Hello,

I run the technical workshop of a group of rehabilitation clinics. We build our own training equipment, and we need a soft arm exoskeleton: a sewn suit, with no rigid frame along the limb, that helps a weak arm to move. Therapists will learn it on our jointed half-body display dummy and then use it with adults of medium build. One suit should show both treatments: shoulder support on the right arm, elbow and forearm support on the left. We expect to make 50 a year.

The suit should raise the right arm forward from hanging to 80 degrees and sideways to 50. It should bend the left elbow from straight to 80 degrees, help to stretch it again, and let the wearer bend it further. It should turn the left forearm through 50 degrees in all. About 40 degrees a second is quick enough. On the dummy it must lift 1 kg in the hand. The dummy's arm weighs 0.7 kg; it measures 290 mm from shoulder to elbow, 250 mm from elbow to wrist, and 290 mm round the upper arm. Patients need only partial support. The upper-arm fit should adjust by 20 mm either way.

The worn part may weigh 1.5 kg, and everything together 5 kg. The supply unit can stay on the bench, in a space of 350 by 300 mm and 150 mm high, connecting lines aside, with at least 1.5 m of line to the wearer. It runs from our 24 V adapters (5.5 x 2.5 mm barrel plug) and is rated at 80 W. A session lasts 30 minutes, with each joint moved once every ten seconds.

Therapist and wearer must each be able to stop it. After a stop or a power cut, a raised arm should sink in one to five seconds, neither dropping nor staying up.

This is a mid-priced product. It should cost clearly less than a motorised frame, and our own people should be able to replace worn parts.

Regards

## Design

**How much pull, and how much travel**

I start with the loads on the dummy. With its bent elbow, the right hand's load sits 0.52 m from the shoulder, so 1 kg asks for 5.1 N m when that line is level. The arm itself adds about 1.7 N m (0.7 kg at 0.25 m) and the worn cloth about 0.4, so flexion needs 7.2 N m. The left elbow needs 2.9 N m for 1 kg at 0.295 m, and about 4 N m with forearm, hand and sleeve. A patient's whole arm weighs several times the dummy's. There the shoulder gets only partial support, as the brief accepts.

With no frame, something has to pull on cloth while the wearer's bones take the thrust. Motors with sheathed cables have travel to spare, but a geared motor doesn't yield to a cramp, and it may hold the arm up when power fails. Air yields and can be let out, so I choose air. An ordinary braided air muscle shortens by about a quarter. Shoulder flexion over 95 degrees at a lever of 52 mm takes 87 mm, so that muscle would have to be about 350 mm long. Only some 210 mm is free over the shoulder.

So I build each muscle as a ladder of small polyurethane tubes. Each tube is 11 mm across, with a 1 mm wall and a 60-degree groove toward the body. Seventy 0.5 mm wires run along the muscle and take one turn round each tube, bridging its groove. Air spreads the groove, the turn takes up wire, and the tubes draw together. From half stroke, a tube takes up 5.2 mm and gives 5.4 mm. Ten tubes travel 106 mm; eight would travel 85 mm and fall short of the 87.

The pull is pressure times the volume gained per millimetre. A 72 mm tube has 66 mm between its plugs and gains at least 4.6 mm2 of section per millimetre. At 5 bar that is 0.5 x 66 x 4.6 = 152 N, and 182 N at 6 bar. The axes then get:

- Flexion: 152 N x 52 mm = 7.9 N m, against 7.2.
- Abduction: 152 N x 44 mm = 6.7 N m with the arm half raised. The lever is about 63 mm with the arm hanging, which gives 9.6 N m where 1 kg and the arm need about 5, and 21 mm with it nearly level in front, where little weight acts about this axis.
- Elbow: 152 N x 50 mm = 7.6 N m, against 4.
- Forearm: 60 mm tubes at 1 bar pull 25 N, which is 0.4 N m at 16 mm. That should turn a relaxed hand, but the torque a wearer's forearm needs has still to be measured.

A straight 72 mm tube laid across an upper arm would stand 11 mm off it at both ends. The flexor's 12 tubes and the front shoulder's 10 are therefore moulded to a curve, over a loose mandrel. The other 41 are cut from one extruded profile. The extensor works at low pressure, so it can live with straight 60 mm tubes. Heat-setting extruded lengths would save the moulds and is worth trying later. All 126 end plugs are moulded in the same polyurethane, so that they weld to the tubes.

**Keeping the cloth where it is**

A muscle moves whichever end is looser, so the fixed ends of the strong muscles need a path to the trunk. The front shoulder muscle starts at the right chest belt on the back. The outer one starts at the right shoulder strap and lies over the front one; a stay keeps it from slipping forward off the shoulder. The flexor would drag its cuff down the arm, so a suspension strap runs from that cuff over the shoulder to a ladder lock on the vest's back.

If a regulator fails, the relief valve opens at 7 bar. With the groove fully open, a muscle could then pull 0.7 x 66 x 6.3 = 290 N. The ladder locks hold 700 N. Hook tape holds well in shear, but at a bent elbow the flexor pulls square off the sleeve and would peel it, so that strap is stitched down.

The extensor must not force a straight elbow. Its strap has a 55 mm slack pleat, and with the suspension strap as drawn the muscle is spent as the arm comes straight. The pleat also frees the bend: going on to 120 degrees takes 81 mm at a 42 mm lever, and tubes and pleat give 120.

Vest, belts, shoulder straps and cap are loop-faced neoprene, blocked on pads because they curve both ways. Cuffs and sleeve are cut flat and wrapped. The other straps are webbing or hook tape, hot cut. Fifty sets a year justify no cloth dies.

**Air that lets go**

A worn compressor and tank would use up the 1.5 kg, so they go into a bench box. A 60 W piston compressor fills a 0.75 l tank, and two preset regulators feed separate galleries at 6 and 2 bar. The extensor and the forearm muscles get the low one. Their hoses are 3 mm instead of 4 mm, and don't hold in the high ports.

Each of the six channels has a fill valve that is closed at rest and a vent valve that is open at rest. Either stop, the latching one on the lid or the one in the wearer's hand, drops a relay, and the arm sinks. The vents' 0.5 mm orifices set the pace. The shared exhausts stay unthrottled, or air would back up through open vents into an idle muscle.

One milled aluminium manifold carries valves, sensors and ports, which saves two dozen hose joints. The case is 1.2 mm folded aluminium sheet, with a fan at the back and slots in the lid's sides. On the control board each kind of lead has its own plug type, so the supply can't go into the compressor's socket. Four stick-on motion sensors report the arms' angles.

The left arm's four hoses cross behind the shoulder in a free bow and pass a keeper on the upper cuff. A sintered nylon clamp on the vest's back grips all six hoses and the sensor lead, so a tug on the umbilical ends there.

**Building and mending it**

Tubes are plugged, leak-tested, laid in a jig and wound. The air loops are bonded in, and each muscle is then sewn to its tabs. The vest goes on first, then cuffs, sleeve and glove. Straps are drawn tight with the air let out. In the box, the order is panel parts, manifold, board, tank, compressor and lid. Six screws free the lid for service. A worn muscle is unpicked at its tabs and replaced whole.

**Against the brief**

- 1 kg on the dummy: met at the elbow. At the shoulder only a tenth is in hand at 5 bar, and friction of the muscle on the cloth may take that; to be tested.
- Forward to 80 degrees: met; the travel reaches 95.
- Sideways to 50: to be tested. From a hanging arm it takes at most 55 mm, if the lever stays at 63 mm all the way. The muscle has 52 from half stroke, so its strap must be drawn tight with the air let out.
- Elbow to 80: to be tested. With easy straps I expect only about 70. Drawing the suspension strap 30 mm through its lock should bring 90. But the extensor hangs from the same cuff, so this uses up 30 mm of its pleat and could let it force a straight elbow; the pleat must first be made that much longer.
- Further bending by the wearer: the straps allow 120 degrees; how the flexor's tubes crowd there is to be tested.
- Help to stretch the elbow: met; at 1 bar the extensor adds 25 N x 42 mm = 1 N m to the forearm's own weight.
- Forearm, 50 degrees: met in travel; it needs 14 mm, and even the shortest muscle there, with three tubes, takes up 15.6.
- 40 degrees a second: to be tested. A shoulder muscle takes about 0.25 l of free air, which should pass its valve in 1.5 s.
- Sinking in one to five seconds: I expect two; to be tested.
- Ten-second cycle: about 6 l/min of air against a rated 12. Delivery falls with pressure, and the compressor heats up over 30 minutes, so to be tested.
- 80 W: not shown yet. It runs at about 77 W only while opposed muscles are never filled together. All twelve valves at once would make it 83, so the controller must keep a muscle's two valves at rest while its opponent fills; that isn't in the model yet. The compressor's starting current comes on top, and must be measured on the clinics' adapter. The socket fits its 5.5 x 2.5 mm plug.
- Upper-arm fit: met; 24 mm tighter, 25 mm looser. The vest is shaped to the dummy; which chests its belts and shoulder straps fit among adults of medium build has to be worked out.
- Worn mass: about 1.07 kg by estimate. Total: budgeted at 3.6 kg, though the pieces add up nearer 4.1. Both are within the limits; to be weighed.
- Box: 274 x 266 x 129 mm with screw heads, sensor plug and stop button; met. Umbilical: 1.7 m; met.
- Two ways to stop: met; either drops the relay. But about 0.1 m of the hand switch's 1.5 m cord lies in the box, which leaves the wearer under 1.5 m, so it needs a longer cord.
- Repairs in the clinics: met; straps and whole muscles are unpicked and sewn on again.
- Cost: not costed; parts and sewing time must be priced against a motorised frame before release.

Two joints want a pull test, since either could let a raised arm drop. With a failed regulator, the front end of the right shoulder strap or belt might have to take all 290 N. Hook tape as long as the left shoulder strap's would hold only 250 N, so the right one's is 12 mm longer and holds 340. Chest rings of 4 mm wire would yield near 240 N, so theirs is 5 mm thick and yields near 460. Before release, both joints must be pulled to 290 N on the front end alone.

design.py (build123d, millimetres) builds the pieces and their assembly, and ends with product, the parts list, where each made piece names the folder of its shop programs. Its other words: bodies: what moves as one, the first standing still; joins: how the copies of a body hold; joints: a tree, each at 0 in the pose drawn; couples: gears, screws, belts and cables; cables: drawn only; order: each copy with the way it comes from, and how far; show: about six seconds of the product at work; stands: false if it is held, hung or bolted down; mounted: what a wall, door or bench holds; slings: cloth or cord fast to two bodies; yearly: how many are made in a year; spec: the ratings, loads, sizes and flows of such a product; drives: what moves each axis; tools: tool points with their payload. Part 1 of 4:

FILE: design.py
"""Soft pneumatic arm suit on its display dummy, with the bench box that feeds it."""
import math
from bisect import bisect
from functools import cache
from itertools import accumulate

from build123d import *


# ---- The dummy, which stands in for the wearer. It faces -y, and its left arm is at +x.
# Trunk sections: height, half width, front, widest line, back, fullness
TRUNK = [(50, 151, -106, -8, 90, 2.4), (95, 141, -103, -14, 78, 2.4), (130, 130, -98, -10, 73, 2.3),
         (175, 119, -92, -2, 76, 2.2), (208, 117, -90, 9, 84, 2.05), (255, 127, -95, 25, 104, 2),
         (302, 135, -94, 40, 126, 2), (340, 140, -95, 48, 141, 2.05), (375, 144, -98, 50, 150, 2.2),
         (410, 148, -88, 52, 155, 2.25), (448, 155, -67, 53, 155, 2.15), (475, 164, -48, 54, 151, 2),
         (500, 170, -28, 54, 145, 2), (522, 166, -13, 54, 138, 2), (540, 141, -7, 54, 131, 2),
         (556, 108, -7, 53, 124, 2), (572, 77, -10, 51, 116, 2), (588, 62, -15, 44, 106, 2),
         (610, 56, -23, 32, 92, 2), (640, 54, -35, 18, 77, 2), (675, 54, -47, 6, 63, 2)]
# Swellings of the front, on both sides: x, z, half width, half height, rise
RELIEF = [(0, 270, 8, 75, -1.5), (36, 300, 26, 20, 3), (34, 245, 26, 20, 3), (32, 190, 26, 20, 2.5),
          (78, 205, 14, 65, -4), (0, 160, 8, 6, -2), (92, 95, 22, 25, -3)]
NECK_TOP, NECK_SLOPE, NECK_EDGE, NECK_CAP, NECK_SEAM = (0, 18, 648), 17, 4, 7, 0.8
STAND_D, STAND_T, POST, POST_SOCKET = 300, 5, 32, 40
COUNTER = Pos(0, 0, 172.5)  # heights count from the top of the counter, past whose edge the left hand hangs
LEFT_SHOULDER, LEFT_ELBOW, LEFT_WRIST = Vector(194, 35, 481), Vector(224, 3, 180), Vector(250, -68, -64)
RIGHT_SHOULDER, RIGHT_ELBOW, RIGHT_WRIST = Vector(-188, 61, 485), Vector(-201, -157, 293), Vector(-142, -396, 313)
ABDUCTION_RANGE, FLEXION_RANGE, ELBOW_RANGE, TWIST_RANGE = 60, 95, 120, 60
FLEXION_POSE, ELBOW_POSE = 49, 10
ARM_CLEAR = 12  # the right arm is held out by this angle to pass the chest
LEFT_TURN = 12  # the left arm is turned inward by this angle
ARM_R, ELBOW_R, BALL_R, JOINT_GAP = 46, 41.8, 48, 0.2
FOREARM_R, FOREARM_CONE_AT, FOREARM_TAPER, TURN_AT = 41.5, 50, 0.08, 168
# Left upper arm: height over the elbow, centre x and y, half depth, half width
UPPER_ARM = [(-2, 0, 0, 42, 42), (30, 0, 0, 43, 43), (60, 0, 0, 45.5, 45.5), *((z, 0, 0, ARM_R, ARM_R) for z in (75, 100, 170, 192)),
             (225, 0, 0, 49, 49), (265, 0, -2, 51, 53), (304, 0, -10, 48, 58), (330, -2, -19, 40, 58), (348, -5, -30, 28, 52), (359, -8, -48, 11, 32)]
# Right forearm: radius, distance from the wrist
RIGHT_FOREARM = [(ARM_R, 160), (43, 120), (37, 80), (30.5, 40), (27, 14), (17, -8)]
RIGHT_BEND_R = 56
CROSS_R, PEG_R, ARM_PLATE_X, ARM_PLATE_R = 38, 6, 133, 78  # the right shoulder's joint
# Hands, from the wrist: thumb at +x, back at +y, fingers at -z. Palm: z, centre x, centre y, half width, half thickness
PALM = [(16, 0, 0, 25, 22), (0, 0, 1, 29, 21), (-18, -1, 3, 38, 20), (-38, -2, 5, 42, 17), (-54, -2, 6, 42, 14), (-62, -2, 6, 36, 9)]
# Fingers: x and z of the knuckle, radius, length
FINGERS = [(28, -50, 9.5, 76), (7, -54, 9.5, 80), (-13, -54, 9, 78), (-32, -52, 8, 72)]
LEFT_CURL, RIGHT_CURL = (8, 48, 82), (20, 68, 105)
LEFT_THUMB = [(14, -4, -4, 14), (36, -10, -22, 14), (47, -15, -48, 11), (48, -18, -76, 8.5)]
RIGHT_THUMB = [(12, -4, -6, 14), (29, -9, -24, 14), (38, -22, -42, 11), (40, -38, -54, 8.5)]
RIGHT_HAND_DROOP, RIGHT_HAND_ROLL = 14, 22


def limb_frame(origin, up, front):
    return Plane(origin, x_dir=Vector(front).project_to_plane(Plane((0, 0, 0), z_dir=up)), z_dir=up)


# Each limb's frame has z toward the trunk and x to the limb's front.
LEFT_FRONT = Vector(0, -1, 0).rotate(Axis.Z, -LEFT_TURN)
L_UPPER = limb_frame(LEFT_ELBOW, LEFT_SHOULDER - LEFT_ELBOW, LEFT_FRONT)
L_FORE = limb_frame(LEFT_ELBOW, LEFT_ELBOW - LEFT_WRIST, LEFT_FRONT)
R_UPPER = limb_frame(RIGHT_ELBOW, RIGHT_SHOULDER - RIGHT_ELBOW, (0, 0, 1))
R_FORE = limb_frame(RIGHT_WRIST, RIGHT_ELBOW - RIGHT_WRIST, (0, 0, 1))
FOREARM = (LEFT_WRIST - LEFT_ELBOW).length
R_UPPER_L, R_FORE_L = (RIGHT_SHOULDER - RIGHT_ELBOW).length, (RIGHT_WRIST - RIGHT_ELBOW).length

# ---- Muscles. Air opens the groove of each tube, so that its turn of wire takes up more, and the pitch shrinks.
TUBE_D, TUBE_WALL, GROOVE, LIP_R = 11, 1, 60, 0.4
# The kinds share one section: length, and the radius to which a moulded tube is curved; the straight ones are extruded
ELBOW_TUBE, SHOULDER_TUBE, OUTER_TUBE, STRAIGHT_TUBE = (72, 56.1), (72, 44), (72, None), (60, None)
WIRE, WIRE_PAIRS, WRAP_PITCH = 0.5, 35, 3  # 70 wires, drawn as one ribbed sheet and as bundled turns
LIP, LIP_OFF = 4.8, 3  # the wires lie on a tube's lips, so far under its middle and to either side
PLUG_IN, PLUG_LEAD, PLUG_TAPER, PLUG_FLANGE, NOSE_D, NOSE_L, PORT_BORE, PORT_OFF = 3, 1, 0.4, 0.8, 5.2, 7, 2, 2.7
BARE_END = PLUG_IN + 0.5  # no wire lies over a plug, where the groove can't fold
HOSE_IN, HOSE_PLAY, HOSE_LEAD = 6, 0.06, 0.3  # the hose is solvent-bonded into the plug's nose, on 57 mm2 against 4 N
CAP_D, CAP_L = 4.6, 3
LOOP_D, LOOP_R, LOOP_OUT, FEED_D = 3, 9.5, (22, 18), 4  # polyurethane hose 3 x 2 and 4 x 2
PIGTAILS = {"front": 13, "outer": 13, "flexor": 24}  # a short piece of loop hose, from the plug to the feed hose's joiner
JOINER_D, JOINER_L, BARB_D, BARB_L = 5, 4, 2.6, 6
ELBOW_TUBES, ELBOW_PITCH, LOWEST_TUBE, FLEXOR_SKEW, SKEW_LIFT, EXTENSOR_SKEW = 12, 18.3, -21, 11, 0.7, 3.5
FRONT_TUBES, FRONT_PITCH, FRONT_R, FRONT_STRAIGHT, FRONT_TURN = 10, 23, 57, 72, -6
OUTER_TUBES, OUTER_PITCH, OUTER_R, OUTER_STRAIGHT, OUTER_BACK = 10, 18, 69, 120, 19  # it lies on the front muscle
OUTER_WAY, OUTER_UP = Vector(-136, -46, -63), Vector(-0.36, -0.32, 0.87)
TAIL = 9  # the wires run on so far past the end tubes, to their tabs
# Forearm tubes: degrees from the front toward the outside, distance below the elbow, slant. At full twist they are still 12.5 apart
SUPINATOR = [(86, 25, 23), (76, 47, 23), (65, 67, 23), (54, 87, 23), (42, 106, 24), (29, 125, 24), (13, 142, 23), (-5, 162, 21)]
PRONATOR = [(127, 24, -31), (134, 46, -32), (141, 67, -33), (148, 88, -34), (155, 108, -35), (162, 128, -36), (169, 147, -37), (176, 166, -38)]
INNER_HEAD = [(-41, 68, 20), (-56, 85, 20), (-71, 102, 20)]
# Levers about the axes. The outer one holds over the whole range as posed; it is 63 with the arm hanging and 21 at 28 degrees further forward
FLEXOR_LEVER, EXTENSOR_LEVER, OUTER_LEVER, TWIST_LEVER = 50, 42, 44, 16
TAKE_UP, GIVE = 5.2, 5.4  # the wire that a tube as drawn can take up, and give
RIDE_OUT = 10  # pushed together beyond that, every other tube of the flexor rides out by so much
SWELL = 4.6  # mm2 of section gained for each mm of wire taken up, with the groove shut; 6.3 with it open

# ---- Garment
VEST_T, BELT_T, STRAP_T, CAP_T, WEB_T, CUFF_T, SLEEVE_T = 3, 2, 4, 4, 1, 3, 2
# Panels on the trunk are nets of (degrees from the breastbone, height); the vest's are mirrored
VEST_FRONT = [[(0, 352), (17, 351), (33, 342), (49, 325), (63, 309)], [(0, 395), (17, 394), (33, 389), (49, 381), (64, 371)],
              [(0, 435), (17, 435), (34, 434), (50, 431), (64, 426)], [(0, 468), (13, 468), (27, 468), (40, 467), (52, 466)],
              [(0, 497), (12, 498), (24, 500), (35, 500), (45, 494)], [(0, 525), (13, 529), (26, 541), (39, 538), (50, 521)]]
VEST_BACK = [[(180, 300), (162, 299), (144, 296), (126, 292), (110, 288)], [(180, 365), (162, 365), (144, 363), (127, 360), (110, 355)],
             [(180, 430), (164, 430), (148, 428), (132, 424), (116, 418)], [(180, 480), (167, 480), (155, 479), (143, 476), (131, 470)],
             [(180, 524), (168, 526), (156, 530), (144, 526), (133, 516)]]
# These also have their lift off the skin, and how far they lie flat on the tab of their ring
BELT = [[(25, 367, 3, 1), (32, 357, 3, 1), (43, 341, 3, 0.2), (56, 324, 3, 0), (74, 298, 3, 0), (95, 290, 3, 0), (114, 293, 3, 0), (130, 298, 3, 0)],
        [(26, 455, 3, 1), (33, 452, 3, 1), (44, 446, 3, 0.2), (57, 436, 3, 0), (74, 409, 3, 0), (95, 398, 3, 0), (114, 400, 3, 0), (130, 402, 3, 0)]]
FLAP_AT, FLAP_W, FLAP_CORNER = 5, 88, 12
# A shoulder strap's inner and outer edge, over the shoulder and then on the back
SHOULDER_STRAP = [[(75, 22, 570), (115, 28, 553)], [(77, 54, 579), (117, 55, 562)], [(74, 89, 573), (115, 82, 557)], [(68, 117, 553), (116, 104, 538)]]
STRAP_END = [[(157, 525), (138, 514)], [(159, 498), (140, 489)]]
# The left cap's free part, in rows from front to back
CAP = [[(146, 5, 531), (150, 26, 555), (150, 54, 563), (150, 84, 554), (146, 112, 530)],
       [(177, 14, 544), (181, 32, 551), (182, 54, 552), (181, 76, 545), (175, 96, 529)],
       [(197, 30, 540), (204, 42, 543), (206, 54, 543), (201, 66, 538), (191, 79, 529)]]
CHEST_RING, SHOULDER_RING = (18.5, 413, 0), (31, 507, 12)  # degrees, height, lean
RING_WIRE, RING_SPAN, RING_TUCK, RING_GAP = 4, 12, 2, 0.4  # drawn wire, yield 500 MPa: 170 under a shoulder muscle
CHEST_WIRE = 5  # the chest rings are wider: 310 MPa under the 290 N of a failed regulator
CHEST_WEB, CUFF_WEB, SHOULDER_WEB = 86, 43, 38
TAB_L, TAB_W, TAB_CORNER, ANCHOR_L, END_TAB_L, FRONT_TAB_L, FLEXOR_TAB_L, FLEXOR_TAB_LEAN = 24, 50, 3, 40, 14, 36, 37, 7
STRAP_W, GLOVE_STRAP_W, ANCHOR_TAIL_L = 25, 20, 42
# Straps on the forearm: degrees from the front, distance below the elbow, slant, lift off the sleeve, tilt
SUPINATOR_STRAP, PRONATOR_STRAP, INNER_STRAP, ANCHOR_TAIL = (-8, 158, 22, 0, 1), (178, 162, -19, 0, 7), (-71, 102, 3, 1, 0), (80, -11, 15, -1.8, 0)
FRONT_ANCHOR_AT, OUTER_STAY_AT = (15, 16, -30), (13, 4, -68)  # where each starts on its tab, and its angle there
CUFF_W, LEFT_CUFF_AT, RIGHT_CUFF_AT, NARROW_CUFF_W, NARROW_CUFF_AT = 100, 134, 126, 50, 58
LEFT_RING_TURN, RIGHT_RING_TURN, NARROW_RING_TURN = 104, 84, 96
# Ladder locks: degrees round the right cuff or the trunk, height, lean
FRONT_LOCK, OUTER_LOCK = (20, 108, 10), (-41, 116, 13)
BACK_LOCK = (134, 455, -11)
LOCK_RAIL, LOCK_PLAY, LOCK_DIP, LOCK_RAMP = 4, 1, 40, 4.3  # the strap's tail runs down this ramp, under the nose that pinches it
HOOKED_END, SEWN_END = 62, -37  # degrees from its ring at which a cuff strap ends
# Size M: the cuffs close by 24 and open by 25 from the girth drawn, sleeve and wrist cuff by 17 and 20
CUFF_ARC, SLEEVE_OPENING, WRIST_OPENING, CLOSURE_ARC, CLOSURE_SEWN = 330, 248, 252, 96, 9
SLEEVE_TOP, WRIST_CUFF_W, FLEXOR_STRAP_TURN, FOREARM_ANCHOR_TURN = 52, 44, 10, 104
GLOVE_T, STALL_L, HEM_W, CUFF_SQUEEZE = 2, 32, 6, 0.2
CUFF_R, SLEEVED = ARM_R - CUFF_SQUEEZE, SLEEVE_T - CUFF_SQUEEZE
STRAPPED_R = CUFF_R + CUFF_T + WEB_T
STITCH, STITCH_W, THREAD_D, STITCH_PULL = 2.4, 4.2, 0.6, 0.1
LAP_RIBS, FLEXOR_TAB_ROWS = (3, 7), (15, 26)  # rows of top stitching: so many stitches from a cuff's ring, and distances down the blue tab
DIAMOND_STITCH = [[(0.05, 0.3), (0.7, 0.92)], [(0.05, 0.7), (0.7, 0.05)], [(0.3, 0.05), (0.95, 0.7)], [(0.3, 0.92), (0.95, 0.3)]]

SENSOR, HOSE_LIFT = (30, 20, 8), VEST_T + FEED_D / 2
# The clamp on the vest's back squeezes each hose and the lead, so that a tug at the umbilical ends there
CLAMP_AT, CLAMP_L, CLAMP_W, CLAMP_H, CLAMP_CAP_H, CLAMP_SQUEEZE, CLAMP_SCREW_X, CLAMP_PILOT = 335, 58, 18, 8, 4, 0.3, 24.5, 2.3
CLAMP_FLANGE, BACK_R, LANE_PITCH = (78, 32, 1.2), 215, 6
LEAD_D = 4.3  # the umbilical's sensor lead, 4 x 0.25 mm2; the clamp of a GX12 plug grips 4 to 5
LANES = [LEAD_D, FEED_D, FEED_D, FEED_D, LOOP_D, LOOP_D, LOOP_D]  # the sensor lead, and then the channels
COIL_AT, COIL_R, COIL_TURNS, COIL_PITCH = Vector(-135, 115, 12), 80, 2.25, 13  # with the coil, the umbilical is 1.7 m long
KEEPER_W, KEEPER_ARCS, KEEPER_TURNS_AT = 25, (12, 21, 30), (250, 212)  # degrees to its crown's end, heel and toe

# ---- Supply box, on the counter behind the dummy
BOX_L, BOX_W, BOX_H, SHEET_T, FOLD_R = 270, 230, 92, 1.2, 1.2
FLANGE_W, FLANGE_IN, RELIEF_W, LID_PLAY, PANEL_PLAY = 18, 28, 2, 0.1, 0.3
CASE_L, CASE_H = BOX_L - 2 * (SHEET_T + LID_PLAY), BOX_H - SHEET_T
FOOT_D, FOOT_SOLE, FOOT_H, FOOT_IN = 20, 16.8, 10, 18
BOX = Pos(-218, 355, FOOT_H)
SCREW_D, SCREW_PITCH, SCREW_HOLE, CLINCH_HOLE, STANDOFF_D, STANDOFF_H = 4, 0.7, 4.5, 5.4, 4.2, 12
SIDE_SCREW_Y, SLOT_W, SLOT_L, SLOT_PITCH, SLOTS, SLOTS_Y = 54, 3.5, 44, 6, 9, -40
# On the front wall: x and z. On the lid: x and y
BUSH_AT, SOCKET_AT, USB_AT, SWITCH_AT, JACK_AT = (-119, 34), (-119, 52), (-119, 74), (88, 36), (116, 36)
STOP_AT, START_AT, HANDSET_AT = (112, -84), (72, -84), (-20, -30)
CHANNELS = ["front", "outer", "flexor", "extensor", "pronator", "inner"]  # three on the high gallery, then three on the low one
HIGH_BARS, LOW_BARS = (5, 6), (1, 2)  # rated and peak; each gallery's own regulator sets its peak
MANIFOLD_L, MANIFOLD_W, MANIFOLD_H, MANIFOLD_X, MANIFOLD_Z = 146, 45, 22, -30, 6
CHANNEL_PITCH, CHANNEL_Z, GALLERY_Y, GALLERY_Z, GALLERY_DEEP, STUD_OFF, TRANSFER_D, TRANSFER_DEEP = 22, 16, 11, 7, 61, 6.5, 2, 12
CHANNEL_X = [(k - (len(CHANNELS) - 1) / 2) * CHANNEL_PITCH for k in range(len(CHANNELS))]
BESIDE_X = [x + math.copysign(STUD_OFF, x) for x in CHANNEL_X]
MANIFOLD_SCREW_X, RELIEF_X, PORT_WINDOW, BEND_RISE = 2 * CHANNEL_PITCH, CHANNEL_PITCH, 13, 45
M4_DRILL, M4_DEEP, M5_DRILL, M5_DEEP, G18_DRILL, G18_DEEP, TAP_ROOM = 3.3, 8.5, 4.2, 6.5, 8.8, 8.5, 2  # ports: M5 and G1/8
VALVE_D, VALVE_H, GAUGE_D, GAUGE_L, CHECK_L, REGULATOR_L = 19, 26, 10, 18, 26, 34
TANK_D, TANK_L, TANK_WALL, TANK_AT, TANK_PORT_Y = 76, 180, 1.5, (-24, 73), 16
TANK_ROW_X, TANK_ROW_TILT = (-70, 70, -20, 30), 68
PUMP_W, PUMP_L, PUMP_HEAD, PUMP_H, MOTOR_D, PUMP_AT, PUMP_PORT = 44, 112, 42, 66, 42, (100, -12), (14, 20)
DRAIN_DROP, DRAIN_L, DRAIN_WINDOW = 15, 18, 22
FOOT_PLATE, FOOT_OUT = 4, 7
TANK_Z = FOOT_PLATE + TANK_D / 2 - 2
TANK_SCREWS = [(side * (TANK_L / 2 + FOOT_OUT), 0) for side in (-1, 1)]
PUMP_SCREWS = [(x * (PUMP_W - FOOT_OUT) / 2, y * (PUMP_L / 2 + FOOT_OUT)) for x in (-1, 1) for y in (-1, 1)]
MOUNT_D, MOUNT_H, MOUNT_PLATE, MOUNT_STUD = 15, 15, 1.5, 10  # 3 N/mm each: the compressor sways at 20 Hz and runs at 50
FAN_S, FAN_T, FAN_PITCH, FAN_HOLE, FAN_BORE, FAN_HUB, FAN_ARM, FAN_AT = 50, 15, 40, 4.3, 47.2, 25, 2.2, (102, 50)
BOARD_L, BOARD_W, BOARD_T, BOARD_AT, BOARD_HOLE = 184, 64, 1.6, (-30, -5), 3.2
BOARD_SCREWS = [(0, -7), *((x, y) for x in (-87, 87) for y in (-27, 27))]
# Sockets on the board
GAUGE_ROW, VALVE_ROW, VALVE_SPREAD, PIN_OFF, CORE_OFF = -26, -17, 5, 2, 1.25
STOP_PIN_OFF, PUMP_PIN_OFF, FAN_PIN_OFF = 2 * PIN_OFF, 2.5, 1  # half the pin spacing of JST VH without its middle pin, NV and PH
BOARD_PLUGS = {"supply": (85, 9), "stop": (85, -5), "pump": (71, 24), "tank": (14, 26), "sensors": (-84, -2), "handset": (-84, -15),
               "start": (74, -26), "fan": (28, 26)}
NANO_AT, NANO_L = (-32, 14), 44

# Push-in fittings M5 for 4 mm and for 3 mm hose, which seat on their captive sealing rings
PORT_D = 5  # thread diameter, major
PORT_PITCH = 0.8  # thread pitch
PORT_LT = 4  # thread length
PORT_HEX = 10  # width across flats
PORT_HEX_H = 4  # height of the hexagon
PORT_BODY = 9.8  # body diameter
PORT_H = 14.5  # height of the body over the seat
PORT_COLLAR = 2.2  # height of the release collar over the body
PORT_INSERT = 15  # depth that the tube goes in, from the collar's top
PORT_ORIFICE = 2.5  # narrowest bore
# Push-in fitting G1/8 for 6 mm hose
UNION_TUBE = 6  # tube outside diameter
UNION_D = 9.73  # thread diameter, major
UNION_PITCH = 0.907  # thread pitch
UNION_LT = 6  # thread length
UNION_HEX = 13  # width across flats
UNION_HEX_H = 5  # height of the hexagon
UNION_BODY = 11.8  # body diameter
UNION_H = 16.5  # height of the body over the seat
UNION_COLLAR = 2.5  # height of the release collar over the body
UNION_INSERT = 17  # depth that the tube goes in, from the collar's top
UNION_ORIFICE = 4.5  # narrowest bore
# Push-in elbow G1/8 for 6 mm hose
BEND_BODY = 12.8  # body diameter
BEND_AXIS_H = 14  # height of the tube's axis over the seat
BEND_REACH = 21  # from the thread's axis to the collar's end
BEND_ORIFICE = 4.2  # narrowest bore
# Start button
START_BARREL = 16  # barrel thread, major diameter
START_HEAD = 18  # head diameter
START_HEAD_H = 2  # head height
START_BUTTON = 12  # button diameter
START_RAISE = 0.3  # how far the button stands above the head
START_TRAVEL = 2.5  # button travel
START_THREAD_L = 15  # threaded length behind the panel's front
START_DEPTH = 26  # depth behind the panel's front, without the tabs
START_TABS = [[-4, 0], [0, 0], [4, 0], [0, -4], [0, 4]]  # tabs' places, x and y
START_TAB_L = 7  # tab length
START_NUT = 18  # nut across flats
START_PANEL = 2  # panel thickness for which the nut is drawn
START_RING = [14.4]  # diameter of the light ring, on lit sizes
# Hand switch, and the bush that grips its cord
HANDSET, HANDSET_BUTTON, HANDSET_BUTTON_X, CORD_D = (90, 32, 20), 22, 26, 3.8
BUSH_HOLE, BUSH_FLATS, BUSH_HEAD, BUSH_HEAD_T, BUSH_TAIL = 8, 7.3, 11, 4.8, 7.2
# Panel socket with the opening of USB type C
USB_THREAD, USB_FLANGE, USB_DEEP, USB_MOUTH = 16, 19, 20, (8.34, 2.56, 6.2)
# Stop button
STOP_D = 16  # threaded body in the hole
STOP_COLLAR = 20  # collar diameter
STOP_COLLAR_H = 5  # collar height
STOP_HEAD = 30  # mushroom head diameter
STOP_HEAD_H = 14  # head height
STOP_RISE = 27  # head's top above the panel
STOP_TRAVEL = 4  # travel to the latch
STOP_PANEL = 2  # panel thickness that it is drawn for
STOP_MAX_PANEL = 3.5  # thickest panel
STOP_NUT = 20  # fixing ring diameter
STOP_NUT_H = 4  # fixing ring height
STOP_DEEP = 28  # depth behind the panel's front, without solder tabs
STOP_BLOCK_W = 8.8  # width of one contact block
STOP_BLOCK_L = 17.8  # length of the contact blocks
STOP_BLOCKS = 2  # contact blocks side by side
STOP_TERM_W = 2.8  # solder tab's width
STOP_TERM_T = 0.5  # solder tab's thickness
STOP_TERM_PITCH = 13.3  # between a block's two tabs
STOP_TERM_L = 6  # solder tab's length
# Supply socket
JACK_PIN = 2.45  # centre pin
JACK_MOUTH = 6.3  # opening for the plug
JACK_FLANGE = 13.8  # flange diameter
JACK_FLANGE_H = 2  # flange height
JACK_NECK = 12  # major diameter of the neck's thread
JACK_FLATS = 11  # across the neck's two flats
JACK_LEN = 14  # neck length behind the panel's front
JACK_DEEP = 10  # depth that the plug enters
JACK_PANEL = 2  # panel thickness as drawn
JACK_NUT = 14  # nut, across flats
JACK_NUT_H = 4.3  # nut height
JACK_TAGS = [[0, 0], [0, -4], [0, 4]]  # solder tags, as [x, y]: centre pin, sleeve, switch
JACK_TAG = [2.2, 0.4, 4.5]  # tag: width, thickness, length
# Rocker switch
SWITCH_HOLE = 20  # hole in the panel
SWITCH_BEZEL = 23  # bezel's diameter
SWITCH_LIP = 2  # bezel's height above the panel
SWITCH_DEPTH = 14  # body behind the panel's front, without terminals
SWITCH_BALL = 16.6  # rocker's diameter
SWITCH_TIP = 10  # rocker's tilt to either side
SWITCH_TABS = [(0, -3.5), (0, 3.5)]  # terminals' places
SWITCH_TAB = 4.8  # terminals' width
SWITCH_TAB_T = 0.8  # terminals' thickness
SWITCH_TAB_L = 8  # terminals' length
# GX12 sensor socket
SOCKET_RING = 4  # pins on the circle
SOCKET_PC = 5.4  # pins' circle
SOCKET_PIND = 1  # pin diameter
SOCKET_THREAD = 12  # thread, pitch 1 mm
SOCKET_FRONT = 9.5  # from the panel's back to the front end
SOCKET_FLANGE = 15  # flange diameter
SOCKET_FT = 2  # flange thickness
SOCKET_REAR = 12  # diameter behind the flange
SOCKET_BACK = 6.5  # from the panel's back to the insert's end
SOCKET_CUP = 3.5  # length of the solder cups
SOCKET_L = 19.5  # length overall
SOCKET_INSIDE = 9.6  # bore for the plug
SOCKET_PANEL = 2  # panel thickness as drawn
SOCKET_NUT = 14  # nut across flats
SOCKET_NUTT = 2  # nut thickness

# GX12 sensor plug
PLUG_RING = 4  # contacts on the circle
PLUG_PC = 5.4  # contacts' circle
PLUG_PIND = 1  # pin diameter of the socket
PLUG_THREAD = 12  # ring thread, pitch 1 mm
PLUG_RINGD = 15  # ring diameter
PLUG_RINGZ = 3.5  # from the front end to the ring
PLUG_STOP = 8.5  # from the front end to the socket's end, plugged in
PLUG_SLEEVE = 9.3  # diameter that enters the socket
PLUG_BODY = 13  # body diameter
PLUG_L = 34  # length without cable
PLUG_CABLE = 5  # thickest cable

UP, DOWN = (Align.CENTER, Align.CENTER, Align.MIN), (Align.CENTER, Align.CENTER, Align.MAX)


# ---- Curves and surfaces
def between(rows, t):
    """The row at t on a smooth curve through rows, whose first column rises."""
    k = min(max(bisect([row[0] for row in rows], t) - 1, 0), len(rows) - 2)
    before, a, b, after = rows[max(k - 1, 0)], rows[k], rows[k + 1], rows[min(k + 2, len(rows) - 1)]
    h = b[0] - a[0]
    f = (t - a[0]) / h
    return [(1 + 2 * f) * (1 - f) ** 2 * p + f * f * (3 - 2 * f) * q
            + h * f * (1 - f) * ((1 - f) * (q - o) / (b[0] - before[0]) - f * (r - p) / (after[0] - a[0]))
            for o, p, q, r in zip(before[1:], a[1:], b[1:], after[1:])]


def steps(first, last, count):
    return [first + (last - first) * k / (count - 1) for k in range(count)]


def smoothed(points, count):
    rows = [(k, *point) for k, point in enumerate(points)]
    return [between(rows, t) for t in steps(0, len(rows) - 1, count)]


def polar(radius, angle, z=0):
    return Vector(radius * math.cos(math.radians(angle)), radius * math.sin(math.radians(angle)), z)


def point(place, *local):
    return (place * Pos(*local)).position


def way(place, *local):
    return (point(place, *local) - point(place, 0, 0, 0)).normalized()


def relief(x, z):
    return sum(rise * math.exp(-((x - side * at) / wide) ** 2 - ((z - level) / high) ** 2)
               for at, level, wide, high, rise in RELIEF for side in (1, -1))


def trunk_point(angle, z):
    """The skin at this height, so many degrees from the breastbone toward the left arm."""
    half, front, mid, back, full = between(TRUNK, z)
    s, c = math.sin(math.radians(angle)), math.cos(math.radians(angle))
    reach = (abs(s) ** full + abs(c) ** full) ** (-1 / full)
    depth = (back - front) / 2 + (mid - (back + front) / 2) * math.tanh(4 * c)
    x = half * s * reach
    return Vector(x, mid - depth * c * reach - relief(x, z) * max(c, 0), z)


def trunk_normal(angle, z):
    return (trunk_point(angle + 1, z) - trunk_point(angle - 1, z)).cross(trunk_point(angle, z + 2) - trunk_point(angle, z - 2)).normalized()


def on_trunk(angle, z, lift=0):
    return trunk_point(angle, z) + trunk_normal(angle, z) * lift


def forearm_r(down):
    return FOREARM_R - FOREARM_TAPER * (down - FOREARM_CONE_AT)


def limb(rows, count, across=(1, 0, 0), tip=False):
    """A round limb through rows of x, y, z, radius; tip closes its far end with a dome."""
    rows = smoothed(rows, count)
    centres = [Vector(*row[:3]) for row in rows]
    ahead = [(centres[min(k + 1, count - 1)] - centres[max(k - 1, 0)]).normalized() for k in range(count)]
    rings = [(c, a, row[3]) for c, a, row in zip(centres, ahead, rows)]
    if tip:
        end, out, radius = rings[-1]
        rings += [(end + out * polar(radius, a).Y, out, polar(radius, a).X) for a in (22, 44, 64, 80)]
    with BuildPart() as part:
        for centre, normal, radius in rings:
            with BuildSketch(limb_frame(centre, normal, across)):
                Circle(radius)
        loft()
    return part.part


# ---- Dummy
def finger_rows(x, z, radius, length, curl):
    rows = [(x, 6, z + 8, radius - 1)]
    for share, angle, thin in zip((0.46, 0.27, 0.18), curl, (0, 0.7, 1.5)):
        reach = polar(length * share, angle)
        rows.append((x, rows[-1][1] - reach.Y, rows[-1][2] - reach.X, radius - thin))
    return rows


def oval(rows, grow=0):
    with BuildPart() as part:
        for z, x, y, wide, thick in rows:
            with BuildSketch(Plane.XY.offset(z)):
                with Locations((x, y)):
                    Ellipse(wide + grow, thick + grow)
        loft()
    return part.part


@cache
def hand(left):
    curl, thumb = (LEFT_CURL, LEFT_THUMB) if left else (RIGHT_CURL, RIGHT_THUMB)
    with BuildPart() as part:
        add(oval(PALM))
        for finger in FINGERS:
            add(limb(finger_rows(*finger, curl), 13, tip=True))
        add(limb(thumb, 13, across=(0, 1, -0.6), tip=True))
    return part.part


def make_dummy_stand():
    with BuildPart() as stand:
        Cylinder(STAND_D / 2, STAND_T, align=UP)
        chamfer(stand.edges().filter_by(GeomType.CIRCLE).sort_by(Axis.Z)[-1], 1.5)
        with BuildSketch():
            RectangleRounded(POST, POST, 3)
        extrude(amount=TRUNK[0][0] + POST_SOCKET)
    return stand.part


def left_upper_arm():
    with BuildPart() as arm:
        add(oval(smoothed(UPPER_ARM, 37)))
        Sphere(ELBOW_R, rotation=(0, 0, -90))
    return arm.part


def make_dummy_trunk():
    """The trunk with the left upper arm, which no muscle moves."""
    neck = Plane(NECK_TOP, z_dir=Vector(0, 0, 1).rotate(Axis.X, NECK_SLOPE))
    outlines = [Edge.make_spline([trunk_point(a, z) for a in range(-180, 181, 5)], parameters=steps(0, 1, 73))
                for z in steps(TRUNK[0][0], TRUNK[-1][0], 64)]
    with BuildPart() as trunk:
        loft([Face(Wire(outline)) for outline in outlines])
        add(L_UPPER * left_upper_arm())
        split(bisect_by=neck, keep=Keep.BOTTOM)
        fillet(trunk.faces().filter_by(GeomType.PLANE).sort_by(Axis.Z)[-1].edges(), NECK_EDGE)
        cap_joint = section(section_by=neck.offset(-NECK_CAP), mode=Mode.PRIVATE)
        with Locations(neck.offset(-NECK_CAP)):
            Cylinder(2 * TRUNK[-1][1], NECK_SEAM, align=DOWN, mode=Mode.SUBTRACT)
        extrude(scale(cap_joint, 0.98, about=cap_joint.center(), mode=Mode.PRIVATE), amount=2 * NECK_SEAM, both=True)
        with BuildSketch(Plane((-ARM_PLATE_X, RIGHT_SHOULDER.Y, RIGHT_SHOULDER.Z), x_dir=(0, 0, 1), z_dir=(-1, 0, 0))):
            Circle(ARM_PLATE_R)
        extrude(amount=60, mode=Mode.SUBTRACT)
        with BuildSketch(Plane((-ARM_PLATE_X, RIGHT_SHOULDER.Y, RIGHT_SHOULDER.Z), x_dir=(0, 0, 1), z_dir=(-1, 0, 0))):
            Circle(PEG_R)
        extrude(amount=-RIGHT_SHOULDER.X - ARM_PLATE_X - CROSS_R - 0.1)
        with Locations((0, 0, TRUNK[0][0])):
            Box(POST + JOINT_GAP, POST + JOINT_GAP, POST_SOCKET, align=UP, mode=Mode.SUBTRACT)
    return trunk.part


def make_dummy_shoulder():
    """The inner ball of the right shoulder joint, inside the arm's ball"""
    with BuildPart() as ball:
        Sphere(CROSS_R)
    return ball.part


def make_dummy_right_arm():
    bend = R_UPPER.z_dir.get_angle(R_FORE.z_dir)
    short = RIGHT_BEND_R * math.tan(math.radians(bend / 2))
    inward = (R_UPPER.z_dir - R_FORE.z_dir).normalized()
    upper, fore = limb_frame(RIGHT_ELBOW, R_UPPER.z_dir, inward).offset(short), limb_frame(RIGHT_WRIST, R_FORE.z_dir, inward)
    with BuildPart() as arm:
        with BuildSketch(upper) as section:
            Circle(ARM_R)
        extrude(amount=R_UPPER_L - short)
        revolve(section.sketch, Axis(point(upper, RIGHT_BEND_R, 0, 0), -upper.y_dir), bend)
        with BuildSketch(Plane(RIGHT_WRIST, x_dir=fore.x_dir, z_dir=-fore.y_dir)):
            with BuildLine():
                Spline(RIGHT_FOREARM, tangents=((0, -1), (-1, -1)))
                Polyline(RIGHT_FOREARM[-1], (0, RIGHT_FOREARM[-1][1]), (0, R_FORE_L - short), (ARM_R, R_FORE_L - short), RIGHT_FOREARM[0])
            make_face()
        revolve(axis=Axis(RIGHT_WRIST, R_FORE.z_dir))
        with Locations(R_UPPER.offset(R_UPPER_L)):
            Sphere(BALL_R, rotation=(0, 0, 180))
        add(R_FORE.location * Rot(0, RIGHT_HAND_DROOP, RIGHT_HAND_ROLL) * hand(False).mirror(Plane.XZ))
        with Locations(RIGHT_SHOULDER):
            Sphere(CROSS_R + JOINT_GAP, mode=Mode.SUBTRACT)
            Cylinder(CROSS_R - 9, BALL_R + 1, align=UP, rotation=(0, 90, 0), mode=Mode.SUBTRACT)
        with BuildSketch(Plane(RIGHT_SHOULDER, x_dir=(1, 0, 0), z_dir=(0, -1, 0))):  # the way of the trunk's peg as the arm is abducted
            Polygon((0, 0), polar(2 * BALL_R, 20), polar(2 * BALL_R, ABDUCTION_RANGE + 11), align=None)
        extrude(amount=PEG_R + 0.5, both=True, mode=Mode.SUBTRACT)
    return arm.part


def make_dummy_forearm():
    with BuildPart() as arm:
        with BuildSketch(Plane.YZ.rotated((0, 0, 180))):
            Polygon((0, -14), (0, -TURN_AT), (forearm_r(TURN_AT), -TURN_AT), (FOREARM_R, -FOREARM_CONE_AT),
                    (FOREARM_R - 1.5, -36), (FOREARM_R - 1, -14), align=None)
        revolve()
        Sphere(ELBOW_R + JOINT_GAP, mode=Mode.SUBTRACT)
        Cone(ELBOW_R + 0.5, ARM_R + 3, 100, align=UP, rotation=(0, ELBOW_RANGE + 1, 0), mode=Mode.SUBTRACT)  # the crook is hollow under the sleeve
        with Locations((0, 0, -TURN_AT)):
            Cylinder(10.2, 31, align=UP, mode=Mode.SUBTRACT)
    return arm.part


@cache
def make_dummy_left_hand():
    top, wrist = TURN_AT + JOINT_GAP, FOREARM - 22
    with BuildPart() as part:
        with BuildSketch(Plane.YZ.rotated((0, 0, 180))) as side:
            Polygon((0, 30 - top), (0, -FOREARM - 6), (16, -FOREARM - 6), (forearm_r(wrist), -wrist),
                    (forearm_r(top), -top), (10, -top), (10, 30 - top), align=None)
            fillet(side.vertices().sort_by_distance((forearm_r(wrist), -wrist))[0], 60)
        revolve()
        add(Pos(0, 0, -FOREARM) * hand(True))
    return part.part


# ---- Muscle tubes: x points away from the body, y along the tube, z along the muscle
def tube_section(inset=0):
    """A circle less a sector."""
    with BuildSketch() as section:
        Circle(TUBE_D / 2)
        mouth = polar(TUBE_D, 180 - GROOVE / 2)
        Polygon((0, 0), (mouth.X, mouth.Y), (mouth.X, -mouth.Y), align=None, mode=Mode.SUBTRACT)
        fillet(section.vertices().group_by(Axis.X)[0], LIP_R)
        if inset:
            offset(amount=-inset)
    return section.sketch


def tube_station(tube, along, side=1):
    """The plane across a tube, so far along it from its middle."""
    _, bow = tube
    place = Pos(-bow, 0) * Rot(0, 0, math.degrees(along / bow)) * Pos(bow, 0) if bow else Pos(0, along)
    return place * Rot(-90 * side, 0, 0)


def along_tube(section, tube):
    length, bow = tube
    with BuildPart() as part:
        with BuildSketch(Plane(tube_station(tube, -length / 2))):
            add(section)
        if bow:
            revolve(axis=Axis((-bow, 0, 0), (0, 0, 1)), revolution_arc=math.degrees(length / bow))
        else:
            extrude(amount=length, dir=(0, 1, 0))
    return part.part


def grooved_tube(tube):
    return along_tube(tube_section() - tube_section(TUBE_WALL), tube)


def winding(tube):
    """The wires' turns round one tube, from lip to lip."""
    half = tube[0] / 2 - BARE_END
    with BuildPart() as turns:
        for k, along in enumerate(steps(-half, half, 2 * round(2 * half / WRAP_PITCH) + 1)):
            with BuildSketch(Plane(tube_station(tube, along))):
                Circle(TUBE_D / 2 + (WIRE if k % 2 else WIRE / 2))
                Circle(TUBE_D / 2, mode=Mode.SUBTRACT)
                split(bisect_by=Plane.YZ.offset(-LIP))
        loft(ruled=True, clean=False)
    return turns.part


def make_elbow_tube():
    return grooved_tube(ELBOW_TUBE)


def make_shoulder_tube():
    return grooved_tube(SHOULDER_TUBE)


def make_outer_tube():
    return grooved_tube(OUTER_TUBE)


def make_straight_tube():
    return grooved_tube(STRAIGHT_TUBE)


def make_elbow_winding():
    return winding(ELBOW_TUBE)


def make_shoulder_winding():
    return winding(SHOULDER_TUBE)


def make_outer_winding():
    return winding(OUTER_TUBE)


def make_straight_winding():
    return winding(STRAIGHT_TUBE)


def plug_bore():
    with BuildPart() as bore:
        with Locations((PORT_OFF, 0, -PLUG_IN)):
            Cone(PORT_BORE / 2 + 0.05, PORT_BORE / 2, PLUG_IN + NOSE_L - HOSE_IN, align=UP)
    return bore.part


def make_end_plug():
    bore, tip, socket_r = tube_section(TUBE_WALL), tube_section(TUBE_WALL + PLUG_TAPER), (LOOP_D + HOSE_PLAY) / 2
    with BuildPart() as plug:
        extrude(bore, amount=PLUG_IN - PLUG_LEAD, dir=(0, 0, -1))
        loft([Pos(0, 0, PLUG_LEAD - PLUG_IN) * bore, Pos(0, 0, -PLUG_IN) * tip], ruled=True)  # leads it into the soft tube
        extrude(tube_section(), amount=PLUG_FLANGE, dir=(0, 0, 1))
        with Locations((PORT_OFF, 0, NOSE_L)):
            Cone(NOSE_D / 2, NOSE_D / 2 - 0.2, NOSE_L - PLUG_FLANGE, align=DOWN)
            Cylinder(socket_r, HOSE_IN, align=DOWN, mode=Mode.SUBTRACT)
            Cone(socket_r, socket_r + HOSE_LEAD, HOSE_LEAD, align=DOWN, mode=Mode.SUBTRACT)
        add(plug_bore(), mode=Mode.SUBTRACT)
    return plug.part


def make_blind_cap():
    with BuildPart() as cap:
        Cylinder(CAP_D / 2, CAP_L, align=UP)
        Cylinder(LOOP_D / 2, HOSE_IN - 1, align=DOWN)
        chamfer([cap.edges().filter_by(GeomType.CIRCLE).sort_by(Axis.Z)[k] for k in (0, -1)], 0.5)
    return cap.part


def make_hose_joiner():
    with BuildPart() as joiner:
        with BuildSketch(Plane.XZ):
            Polygon((0.7, 0), (JOINER_D / 2, 0), (JOINER_D / 2, JOINER_L / 2), (PORT_BORE / 2, JOINER_L / 2), (PORT_BORE / 2, (JOINER_L + BARB_L) / 2),
                    (BARB_D / 2, (JOINER_L + BARB_L) / 2), (0.9, JOINER_L / 2 + BARB_L), (0.7, JOINER_L / 2 + BARB_L), align=None)
        revolve()
        mirror(about=Plane.XY)
    return joiner.part


def wire_section(tube):
    """The row of wires under a tube, cut across."""
    length, bow = tube
    stations = [tube_station(tube, along) for along in steps(BARE_END - length / 2, length / 2 - BARE_END, 2 * WIRE_PAIRS + 1)]
    ribs = [point(at, -LIP - WIRE / 2 * (1 - k % 2), 0, 0) for k, at in enumerate(stations)]
    under = [point(at, -LIP - WIRE, 0, 0) for at in stations[::-WIRE_PAIRS]]
    with BuildSketch() as section:
        with BuildLine():
            Polyline(under[-1], *ribs, under[0])
            ThreePointArc(*under) if bow else Line(under[0], under[-1])
        make_face()
    return section.sketch


def wire_sheet(tube, length):
    with BuildPart() as sheet:
        extrude(Pos(0, 0, TAIL) * wire_section(tube), amount=length + 2 * TAIL, dir=(0, 0, -1))
    return sheet.part


def make_flexor_wires():
    return wire_sheet(ELBOW_TUBE, (ELBOW_TUBES - 1) * ELBOW_PITCH)


def make_extensor_wires():
    return wire_sheet(STRAIGHT_TUBE, (ELBOW_TUBES - 1) * ELBOW_PITCH)


def shoulder_wires(tube, radius, straight, wrapped):
    """Straight, and then round the ball of the shoulder, which is their origin."""
    section, angle = Pos(radius, 0) * wire_section(tube), math.degrees(wrapped / radius)
    with BuildPart() as sheet:
        extrude(section, amount=straight + TAIL, dir=(0, 0, -1))
        revolve(section, Axis((0, 0, 0), (0, -1, 0)), angle)
        extrude(Rot(0, -angle, 0) * section, amount=TAIL, dir=way(Rot(0, -angle, 0), 0, 0, 1))
    return sheet.part


def make_outer_wires():
    return shoulder_wires(OUTER_TUBE, OUTER_R, OUTER_STRAIGHT, OUTER_ROUND)


def make_front_wires():
    return shoulder_wires(SHOULDER_TUBE, FRONT_R, FRONT_STRAIGHT, FRONT_ROUND)


def on_forearm(angle, down, lift=0):
    return point(L_FORE, *polar(forearm_r(down) + lift, angle, -down))


def forearm_station(angle, down, slant):
    radius = forearm_r(down) + SLEEVED + WEB_T + WIRE
    return L_FORE * Rot(0, 0, angle) * Pos(radius, 0, -down) * Rot(0, math.degrees(math.atan(FOREARM_TAPER)), 0) * Pos(LIP, 0) * Rot(90 + slant, 0, 0)


def flexor_station(k):
    """The muscle hangs from its outer corner, so that the upper tubes lie aslant, on their ends."""
    aslant = 1 - k / ELBOW_TUBES
    return FLEXOR_TOP * Pos(SKEW_LIFT * aslant, 0, -k * ELBOW_PITCH) * Rot(FLEXOR_SKEW * aslant, 0, 0)


def ball_station(ball, radius, along):
    """So far along a shoulder muscle from where it meets the ball."""
    return ball * Rot(0, -math.degrees(max(along, 0) / radius), 0) * Pos(radius, 0, min(along, 0))


FRONT_BALL = R_UPPER * Pos(0, 0, R_UPPER_L) * Rot(0, 0, FRONT_TURN)
OUTER_BALL = limb_frame(RIGHT_SHOULDER, OUTER_WAY, OUTER_UP) * Pos(0, OUTER_BACK)
FRONT_ROUND, OUTER_ROUND = (FRONT_TUBES - 1) * FRONT_PITCH - FRONT_STRAIGHT, (OUTER_TUBES - 1) * OUTER_PITCH - OUTER_STRAIGHT
TOP_TUBE = LOWEST_TUBE + (ELBOW_TUBES - 1) * ELBOW_PITCH
FLEXOR_TOP = L_UPPER * Pos(ELBOW_TUBE[1], 0, TOP_TUBE)
EXTENSOR_TOP = L_UPPER * Rot(0, 0, 180) * Pos(ELBOW_TUBE[1], 0, TOP_TUBE) * Rot(EXTENSOR_SKEW, 0, 0)
# Each muscle: the name and the shape of its tubes, and their places from the fixed end to the moving one
MUSCLES = {
    "flexor": ("Elbow", ELBOW_TUBE, [flexor_station(k) for k in range(ELBOW_TUBES)]),
    "extensor": ("Straight", STRAIGHT_TUBE, [EXTENSOR_TOP * Pos(0, 0, -k * ELBOW_PITCH) for k in range(ELBOW_TUBES)]),
    "front": ("Shoulder", SHOULDER_TUBE, [ball_station(FRONT_BALL, FRONT_R, FRONT_ROUND - k * FRONT_PITCH) for k in range(FRONT_TUBES)]),
    "outer": ("Outer", OUTER_TUBE, [ball_station(OUTER_BALL, OUTER_R, k * OUTER_PITCH - OUTER_STRAIGHT) * Rot(180, 0, 0) for k in range(OUTER_TUBES)]),
    "supinator": ("Forearm", STRAIGHT_TUBE, [forearm_station(*row) for row in SUPINATOR]),
    "pronator": ("Forearm", STRAIGHT_TUBE, [forearm_station(*row) for row in PRONATOR]),
    "inner": ("Forearm", STRAIGHT_TUBE, [forearm_station(*row) for row in INNER_HEAD]),
}


def tube_end(muscle, k, side):
    _, tube, places = MUSCLES[muscle]
    return places[k] * tube_station(tube, side * tube[0] / 2, side)


def under_wires(muscle, k):
    """Where a tab starts under a muscle's first (0) or last (-1) tube: x leads away from the muscle, z outward."""
    return MUSCLES[muscle][2][k] * Plane((-LIP - WIRE - WEB_T / 2, 0, 0), x_dir=(0, 0, -1 if k else 1), z_dir=(1, 0, 0)).location * Pos(LIP_OFF - 1, 0)

# ---- Cloth. The neoprene panels that curve both ways are blocked on a pad to the shape in which they are worn
class Cloth:
    """A panel whose inner face runs through a net of guide points; out is the way that its outer face looks."""

    def __init__(self, net, thickness, out, laid=Vector):
        self.rows = [[(k / (len(row) - 1), *entry) for k, entry in enumerate(row)] for row in net]
        self.thickness, self.laid = thickness, laid
        self.frame = Plane(self.inside(0.5, 0.5), z_dir=out)
        self.place = self.frame.location
        self.sense = math.copysign(1, self.across(0.5, 0.5).dot(Vector(out)))

    def inside(self, u, v):
        return self.laid(*between([(k / (len(self.rows) - 1), *between(row, u)) for k, row in enumerate(self.rows)], v))

    def tangents(self, u, v):
        return ((self.inside(u + du, v + dv) - self.inside(u - du, v - dv)) / 0.01 for du, dv in ((0.005, 0), (0, 0.005)))

    def across(self, u, v):
        return Vector.cross(*self.tangents(u, v)).normalized()

    def at(self, u, v, height):
        return self.inside(u, v) + self.across(u, v) * self.sense * height

    def outside(self, u, v):
        """The outer face straight over the inner one, since the edges are trimmed along the pad's sides."""
        out, (along_u, along_v) = self.frame.z_dir, self.tangents(u, v)
        area, rise = along_u.cross(along_v), 0
        du, dv = (side.dot(area) / area.dot(area) / 2 for side in (out.cross(along_v), along_u.cross(out)))
        for _ in range(3):
            rise = self.thickness / abs(self.across(u + du * rise, v + dv * rise).dot(out))
        return self.inside(u, v) + out * rise

    def length(self, start, end):
        points = [self.inside(u, v) for u, v in smoothed([start, end], 13)]
        return sum((b - a).length for a, b in zip(points, points[1:]))

    @cache
    def face(self, side):
        nu, nv = (max(round(self.length(*line) / 8), 13) for line in (((0, 0.5), (1, 0.5)), ((0.5, 0), (0.5, 1))))
        grid = [[self.frame.to_local_coords(side(u, v)) for v in steps(0, 1, nv)[::int(self.sense)]] for u in steps(0, 1, nu)]
        return Face.make_surface_from_array_of_points(grid, tol=0.05, min_deg=3, max_deg=3)

    def solid(self):
        inner, outer = self.face(self.inside), self.face(self.outside)
        with BuildPart() as panel:
            add(Solid(Shell([inner, outer, *(Face.make_surface_from_curves(*rim) for rim in zip(inner.edges(), outer.edges()))])))
        return panel.part

    def seam(self):
        """The overlock stitch along all four edges."""
        face, corners, stitches = self.face(self.outside), ((0, 0), (1, 0), (1, 1), (0, 1), (0, 0)), []
        for start, end in zip(corners, corners[1:]):
            spots = smoothed([start, end], 40)
            rim = [face.position_at(*spot) for spot in spots]
            runs = [0, *accumulate((b - a).length for a, b in zip(rim, rim[1:]))]
            for run in steps(1.5 * STITCH_W, runs[-1] - 1.5 * STITCH_W, round(runs[-1] / STITCH) - 3):
                u, v = between([(r, *spot) for r, spot in zip(runs, spots)], run)
                inward = (u + (0.5 - u) * 0.02 * (start[0] == end[0]), v + (0.5 - v) * 0.02 * (start[1] == end[1]))
                stitches.append([face.position_at(u, v), face.position_at(*inward), face.position_at(u, v) + face.normal_at(u, v)])
        return zigzag(stitches)

    def quilting(self, lines):
        """Straight top stitching, from and to places on the panel."""
        face = self.face(self.outside)
        with BuildPart() as stitching:
            for n, line in enumerate(lines):
                spots = [(face.position_at(*spot) - face.normal_at(*spot) * STITCH_PULL * (1 + n % 2), face.normal_at(*spot)) for spot in smoothed(line, 14)]
                add(strand([(spot, spot + up.cross(spots[-1][0] - spots[0][0]), spot + up) for spot, up in spots], 0), clean=False)
        return stitching.part


class Band:
    """A strip that is cut flat and lies in rolled folds; it starts along x, with its middle at z = 0.
    A fold is the straight before it, its rolled length, its angle upward and the skew of its line; cut is the skew of its far end."""

    def __init__(self, width, folds, last, cut=0, thickness=WEB_T):
        self.width, self.folds, self.cut, self.thickness = width, folds, cut, thickness
        self.length = last + sum(straight + rolled for straight, rolled, _, _ in folds)

    def frame(self, along):
        at = Location()
        for straight, rolled, angle, skew in self.folds:
            if along <= straight:
                break
            share, run = min((along - straight) / rolled, 1), polar(rolled, skew)
            axis = Rot(0, 0, -skew) * Pos(0, 0, run.X / math.radians(angle))
            at = at * Pos(straight, 0) * axis * Pos(0, share * run.Y) * Rot(0, -share * angle, 0) * axis.inverse()
            along -= straight + share * rolled
        return at * Pos(along, 0)

    def section(self, along, skew):
        at, edge = self.frame(along), Vector(math.tan(math.radians(skew)), 1) * self.width / 2
        return Face(Wire.make_polygon([point(at, side * edge.X, side * edge.Y, up * self.thickness / 2) for side, up in ((-1, -1), (1, -1), (1, 1), (-1, 1))]))

    def solid(self):
        along, before = 0, 0
        with BuildPart() as band:
            for straight, rolled, angle, skew in self.folds:
                loft([self.section(along, before), self.section(along + straight, skew)], clean=False)
                loft([self.section(along + straight + run, skew) for run in steps(0, rolled, 4 + round(abs(angle) / 20))], clean=False)
                along, before = along + straight + rolled, skew
            loft([self.section(along, before), self.section(self.length, self.cut)], clean=False)
        return band.part

    def stitches(self, line, sunk=0):
        """Along a line of the flat pattern, on the upper face."""
        flat = [(line @ t, (line % t).rotate(Axis.Z, 90)) for t in steps(0, 1, round(line.length / STITCH))]
        return [[point(self.frame(at.X), 0, at.Y, self.thickness / 2 - sunk + rise) for at, rise in ((spot, 0), (spot + left, 0), (spot, 1))] for spot, left in flat]


def strand(stitches, swing):
    """Thread through stitches, each a point on its line, one beside it and one above; every other one swings aside."""
    sections = []
    for k, (spot, beside, above) in enumerate(stitches):
        side, up = (beside - spot).normalized(), (above - spot).normalized()
        foot = spot + side * swing * (k % 2)
        sections.append([foot, foot + side * 2 * THREAD_D, foot + (side + up) * THREAD_D])
    rails = [Wire.make_polygon(corners, close=False) for corners in zip(*sections)]
    flanks = [face for k in range(3) for face in Face.make_surface_from_curves(rails[k - 1], rails[k]).faces()]
    return Solid(Shell([*flanks, *(Face(Wire.make_polygon(sections[end])) for end in (0, -1))]))


def zigzag(stitches):
    with BuildPart() as seam:
        add(strand(stitches, STITCH_W - 2 * THREAD_D), clean=False)
    return seam.part


def top_stitching(*rows):
    with BuildPart() as seam:
        for stitches in rows:
            add(strand(stitches, 0), clean=False)
    return seam.part


def ring_frame(side, angle, z, lean):
    """A ring's place on the vest: y looks outward, z runs along its bars."""
    normal = trunk_normal(side * angle, z)
    up = (trunk_point(side * angle, z + 5) - trunk_point(side * angle, z - 5)).normalized()
    bars = up.rotate(Axis((0, 0, 0), normal), side * (90 - lean) if lean else 0)
    return Plane(on_trunk(side * angle, z, VEST_T), x_dir=normal.cross(bars), z_dir=bars)


def vest_panel(half, out):
    net = [[(2 * row[0][0] - angle, z) for angle, z in row[:0:-1]] + row for row in half]
    return Cloth(net, VEST_T, out, on_trunk)


def ring_panel(net, thickness, ring, side, out):
    frame = ring_frame(side, *ring)

    def laid(angle, z, lift, flat):
        spot = on_trunk(side * angle, z, lift)
        return spot + frame.y_dir * max(flat, 0) * (lift - VEST_T + WEB_T - (spot - frame.origin).dot(frame.y_dir))

    return Cloth(net, thickness, (side * out[0], *out[1:]), laid)


def line_of(first, last):
    return [Vector(*spot) for spot in smoothed([tuple(first), tuple(last)], 5)]


def shoulder_strap(side):
    ring, half = ring_frame(side, *SHOULDER_RING), SHOULDER_WEB / 2 + 2
    on_tab = [[point(ring, -side * along, WEB_T + rise, z) for z in steps(half, -half, 5)] for along, rise in ((13, 0.1), (33, 0.8))]
    over = [line_of(*((side * x, y, z) for x, y, z in row)) for row in SHOULDER_STRAP]
    on_vest = [[on_trunk(side * angle, z, VEST_T) for angle, z in smoothed(row, 5)] for row in STRAP_END]
    return Cloth([*on_tab, *over, *on_vest], STRAP_T, (side * 0.25, 0.13, 1))


def round_limb(frame, radius, first, last, z):
    return [point(frame, *polar(radius, angle, z)) for angle in steps(first, last, 5)]


def cuff_lock(angle, z, lean):
    """A ladder lock on the right cuff: x points along its strap, y outward."""
    return R_UPPER * Rot(0, 0, angle) * Plane((STRAPPED_R, 0, z), x_dir=(0, 0, 1), z_dir=(0, 1, 0)).location * Rot(0, lean, 0)


def down_forearm(angle, down, slant, lift, tilt):
    """Where a strap starts on the forearm: x points along it, z outward."""
    return forearm_station(angle, down, slant) * Plane((lift - LIP - WIRE - WEB_T / 2, 0, 0), x_dir=(0, -1, 0), z_dir=(1, 0, 0)).location * Rot(tilt, 0, 0)


def forearm_wires(tubes):
    half, net = STRAIGHT_TUBE[0] / 2 - BARE_END, []
    for t in steps(-0.25, len(tubes) - 0.75, len(tubes) + 1):
        angle, down, slant = between([(k, *row) for k, row in enumerate(tubes)], t)
        reach = polar(half, slant)
        turn = math.degrees(math.atan2(reach.Y, forearm_r(down) + LIP))
        net.append([(angle + way_ * turn, down + way_ * reach.X, SLEEVED + WEB_T) for way_ in (-1, 1)])
    return Cloth(net, WIRE, way(L_FORE, *polar(1, tubes[len(tubes) // 2][0])), on_forearm)


vest_front, vest_back = vest_panel(VEST_FRONT, (0, -1, 0.2)), vest_panel(VEST_BACK, (0, 1, 0))
left_belt, right_belt = (ring_panel(BELT, BELT_T, CHEST_RING, side, (1, -0.25, 0)) for side in (1, -1))
left_strap, right_strap = shoulder_strap(1), shoulder_strap(-1)
shoulder_cap = Cloth([[left_strap.at(u, v, STRAP_T + lift) for v, lift in zip(steps(1 / 7, 5 / 7, 5), (1.8, 1, 0, 0, 0))] for u in (0, 1)] + CAP, CAP_T, (0.25, 0, 1))
elbow_link = Cloth([round_limb(R_UPPER, STRAPPED_R, -112, -64, 98), round_limb(R_UPPER, STRAPPED_R + 0.5, -108, -50, 76),
                    round_limb(R_UPPER, STRAPPED_R + 7, -96, -26, 54), round_limb(R_UPPER, STRAPPED_R + 5, -112, -52, 20),
                    round_limb(R_FORE, STRAPPED_R + 0.5, -116, -62, R_FORE_L - 34), round_limb(R_FORE, STRAPPED_R, -116, -66, R_FORE_L - 60)],
                   SLEEVE_T, -R_UPPER.y_dir)
supinator_wires, pronator_wires, inner_wires = forearm_wires(SUPINATOR), forearm_wires(PRONATOR), forearm_wires(INNER_HEAD)

EYE_R = (RING_WIRE + WEB_T) / 2
BAR_H = WEB_T + RING_WIRE / 2  # the bars of a ring or lock over the cloth


def round_bar(straight, angle, wire=RING_WIRE):
    return straight, (wire + WEB_T) / 2 * math.radians(abs(angle)), angle, 0


def from_lock(tail, folds, last):
    """A strap from the tip of its tail, under its lock's nose, round the bar and away."""
    return Band(STRAP_W, [round_bar(tail, -LOCK_DIP), round_bar(LOCK_RAMP, 180 + LOCK_DIP), *folds], last)


def threaded(band, count):
    """The band's place in its ring or lock, where it leaves the bar's underside after so many folds."""
    leaves = band.frame(sum(straight + rolled for straight, rolled, _, _ in band.folds[:count]))
    return Plane((RING_SPAN / 2, WEB_T / 2, 0), x_dir=(1, 0, 0), z_dir=(0, 1, 0)).location * leaves.inverse()


def tongue_place(tongue):
    return Plane((RING_SPAN / 2 + tongue.folds[0][0], WEB_T / 2, 0), x_dir=(-1, 0, 0), z_dir=(0, -1, 0)).location


# A tongue of hook tape is sewn under the end of a belt or shoulder strap, goes through the ring and hooks back on the loop face
belt_tongue = Band(CHEST_WEB, [round_bar(30, -184.7, CHEST_WIRE)], 30)
shoulder_tongue = Band(SHOULDER_WEB, [round_bar(24, -176), (16, 12, -12, 0)], 18)
right_tongue = Band(SHOULDER_WEB, shoulder_tongue.folds, 30)  # longer, since the outer muscle pulls on the right strap
belt_flap = Band(FLAP_W, [(24, 8, -22.3, 0)], 14, thickness=BELT_T)
FLAP = tongue_place(belt_tongue) * belt_tongue.frame(sum(belt_tongue.folds[0][:2]) + FLAP_AT) * Pos(0, 0, (WEB_T + BELT_T) / 2)
outer_tab = Band(OUTER_TUBE[0] - 2 * BARE_END, [(8, 6, -20, 0)], 22)
# The suspension strap is sewn to the left cuff, and runs under the cap to its lock on the vest's back
suspension_strap = from_lock(20, [(38, 27, -15, 48), (6, 36, -74, 39), (10, 44, -54, 16), (21, 73, -38, -12), (11, 23, -7, -37), (30, 29, -26, -65)], 56)
front_strap = from_lock(40, [(50, 8, 1, 0)], 34)
outer_strap = from_lock(40, [(42, 12, -11, -30), (23, 30, 25, 46)], 78)
outer_anchor = Band(TAB_W, [(16, 10, -80, -28), (34, 14, -128, 26)], 22)  # it is sewn round the right strap's inner edge
front_anchor = Band(STRAP_W, [(20, 12, -18, -41), (27, 34, 38, 49)], 40)
# The stay keeps the outer muscle from slipping forward off the shoulder. It is sewn to the front anchor just under the abduction axis
outer_stay = Band(GLOVE_STRAP_W, [(25, 40, -84, 8), (10, 26, -29, -5), (69, 45, 34, 0)], 13)
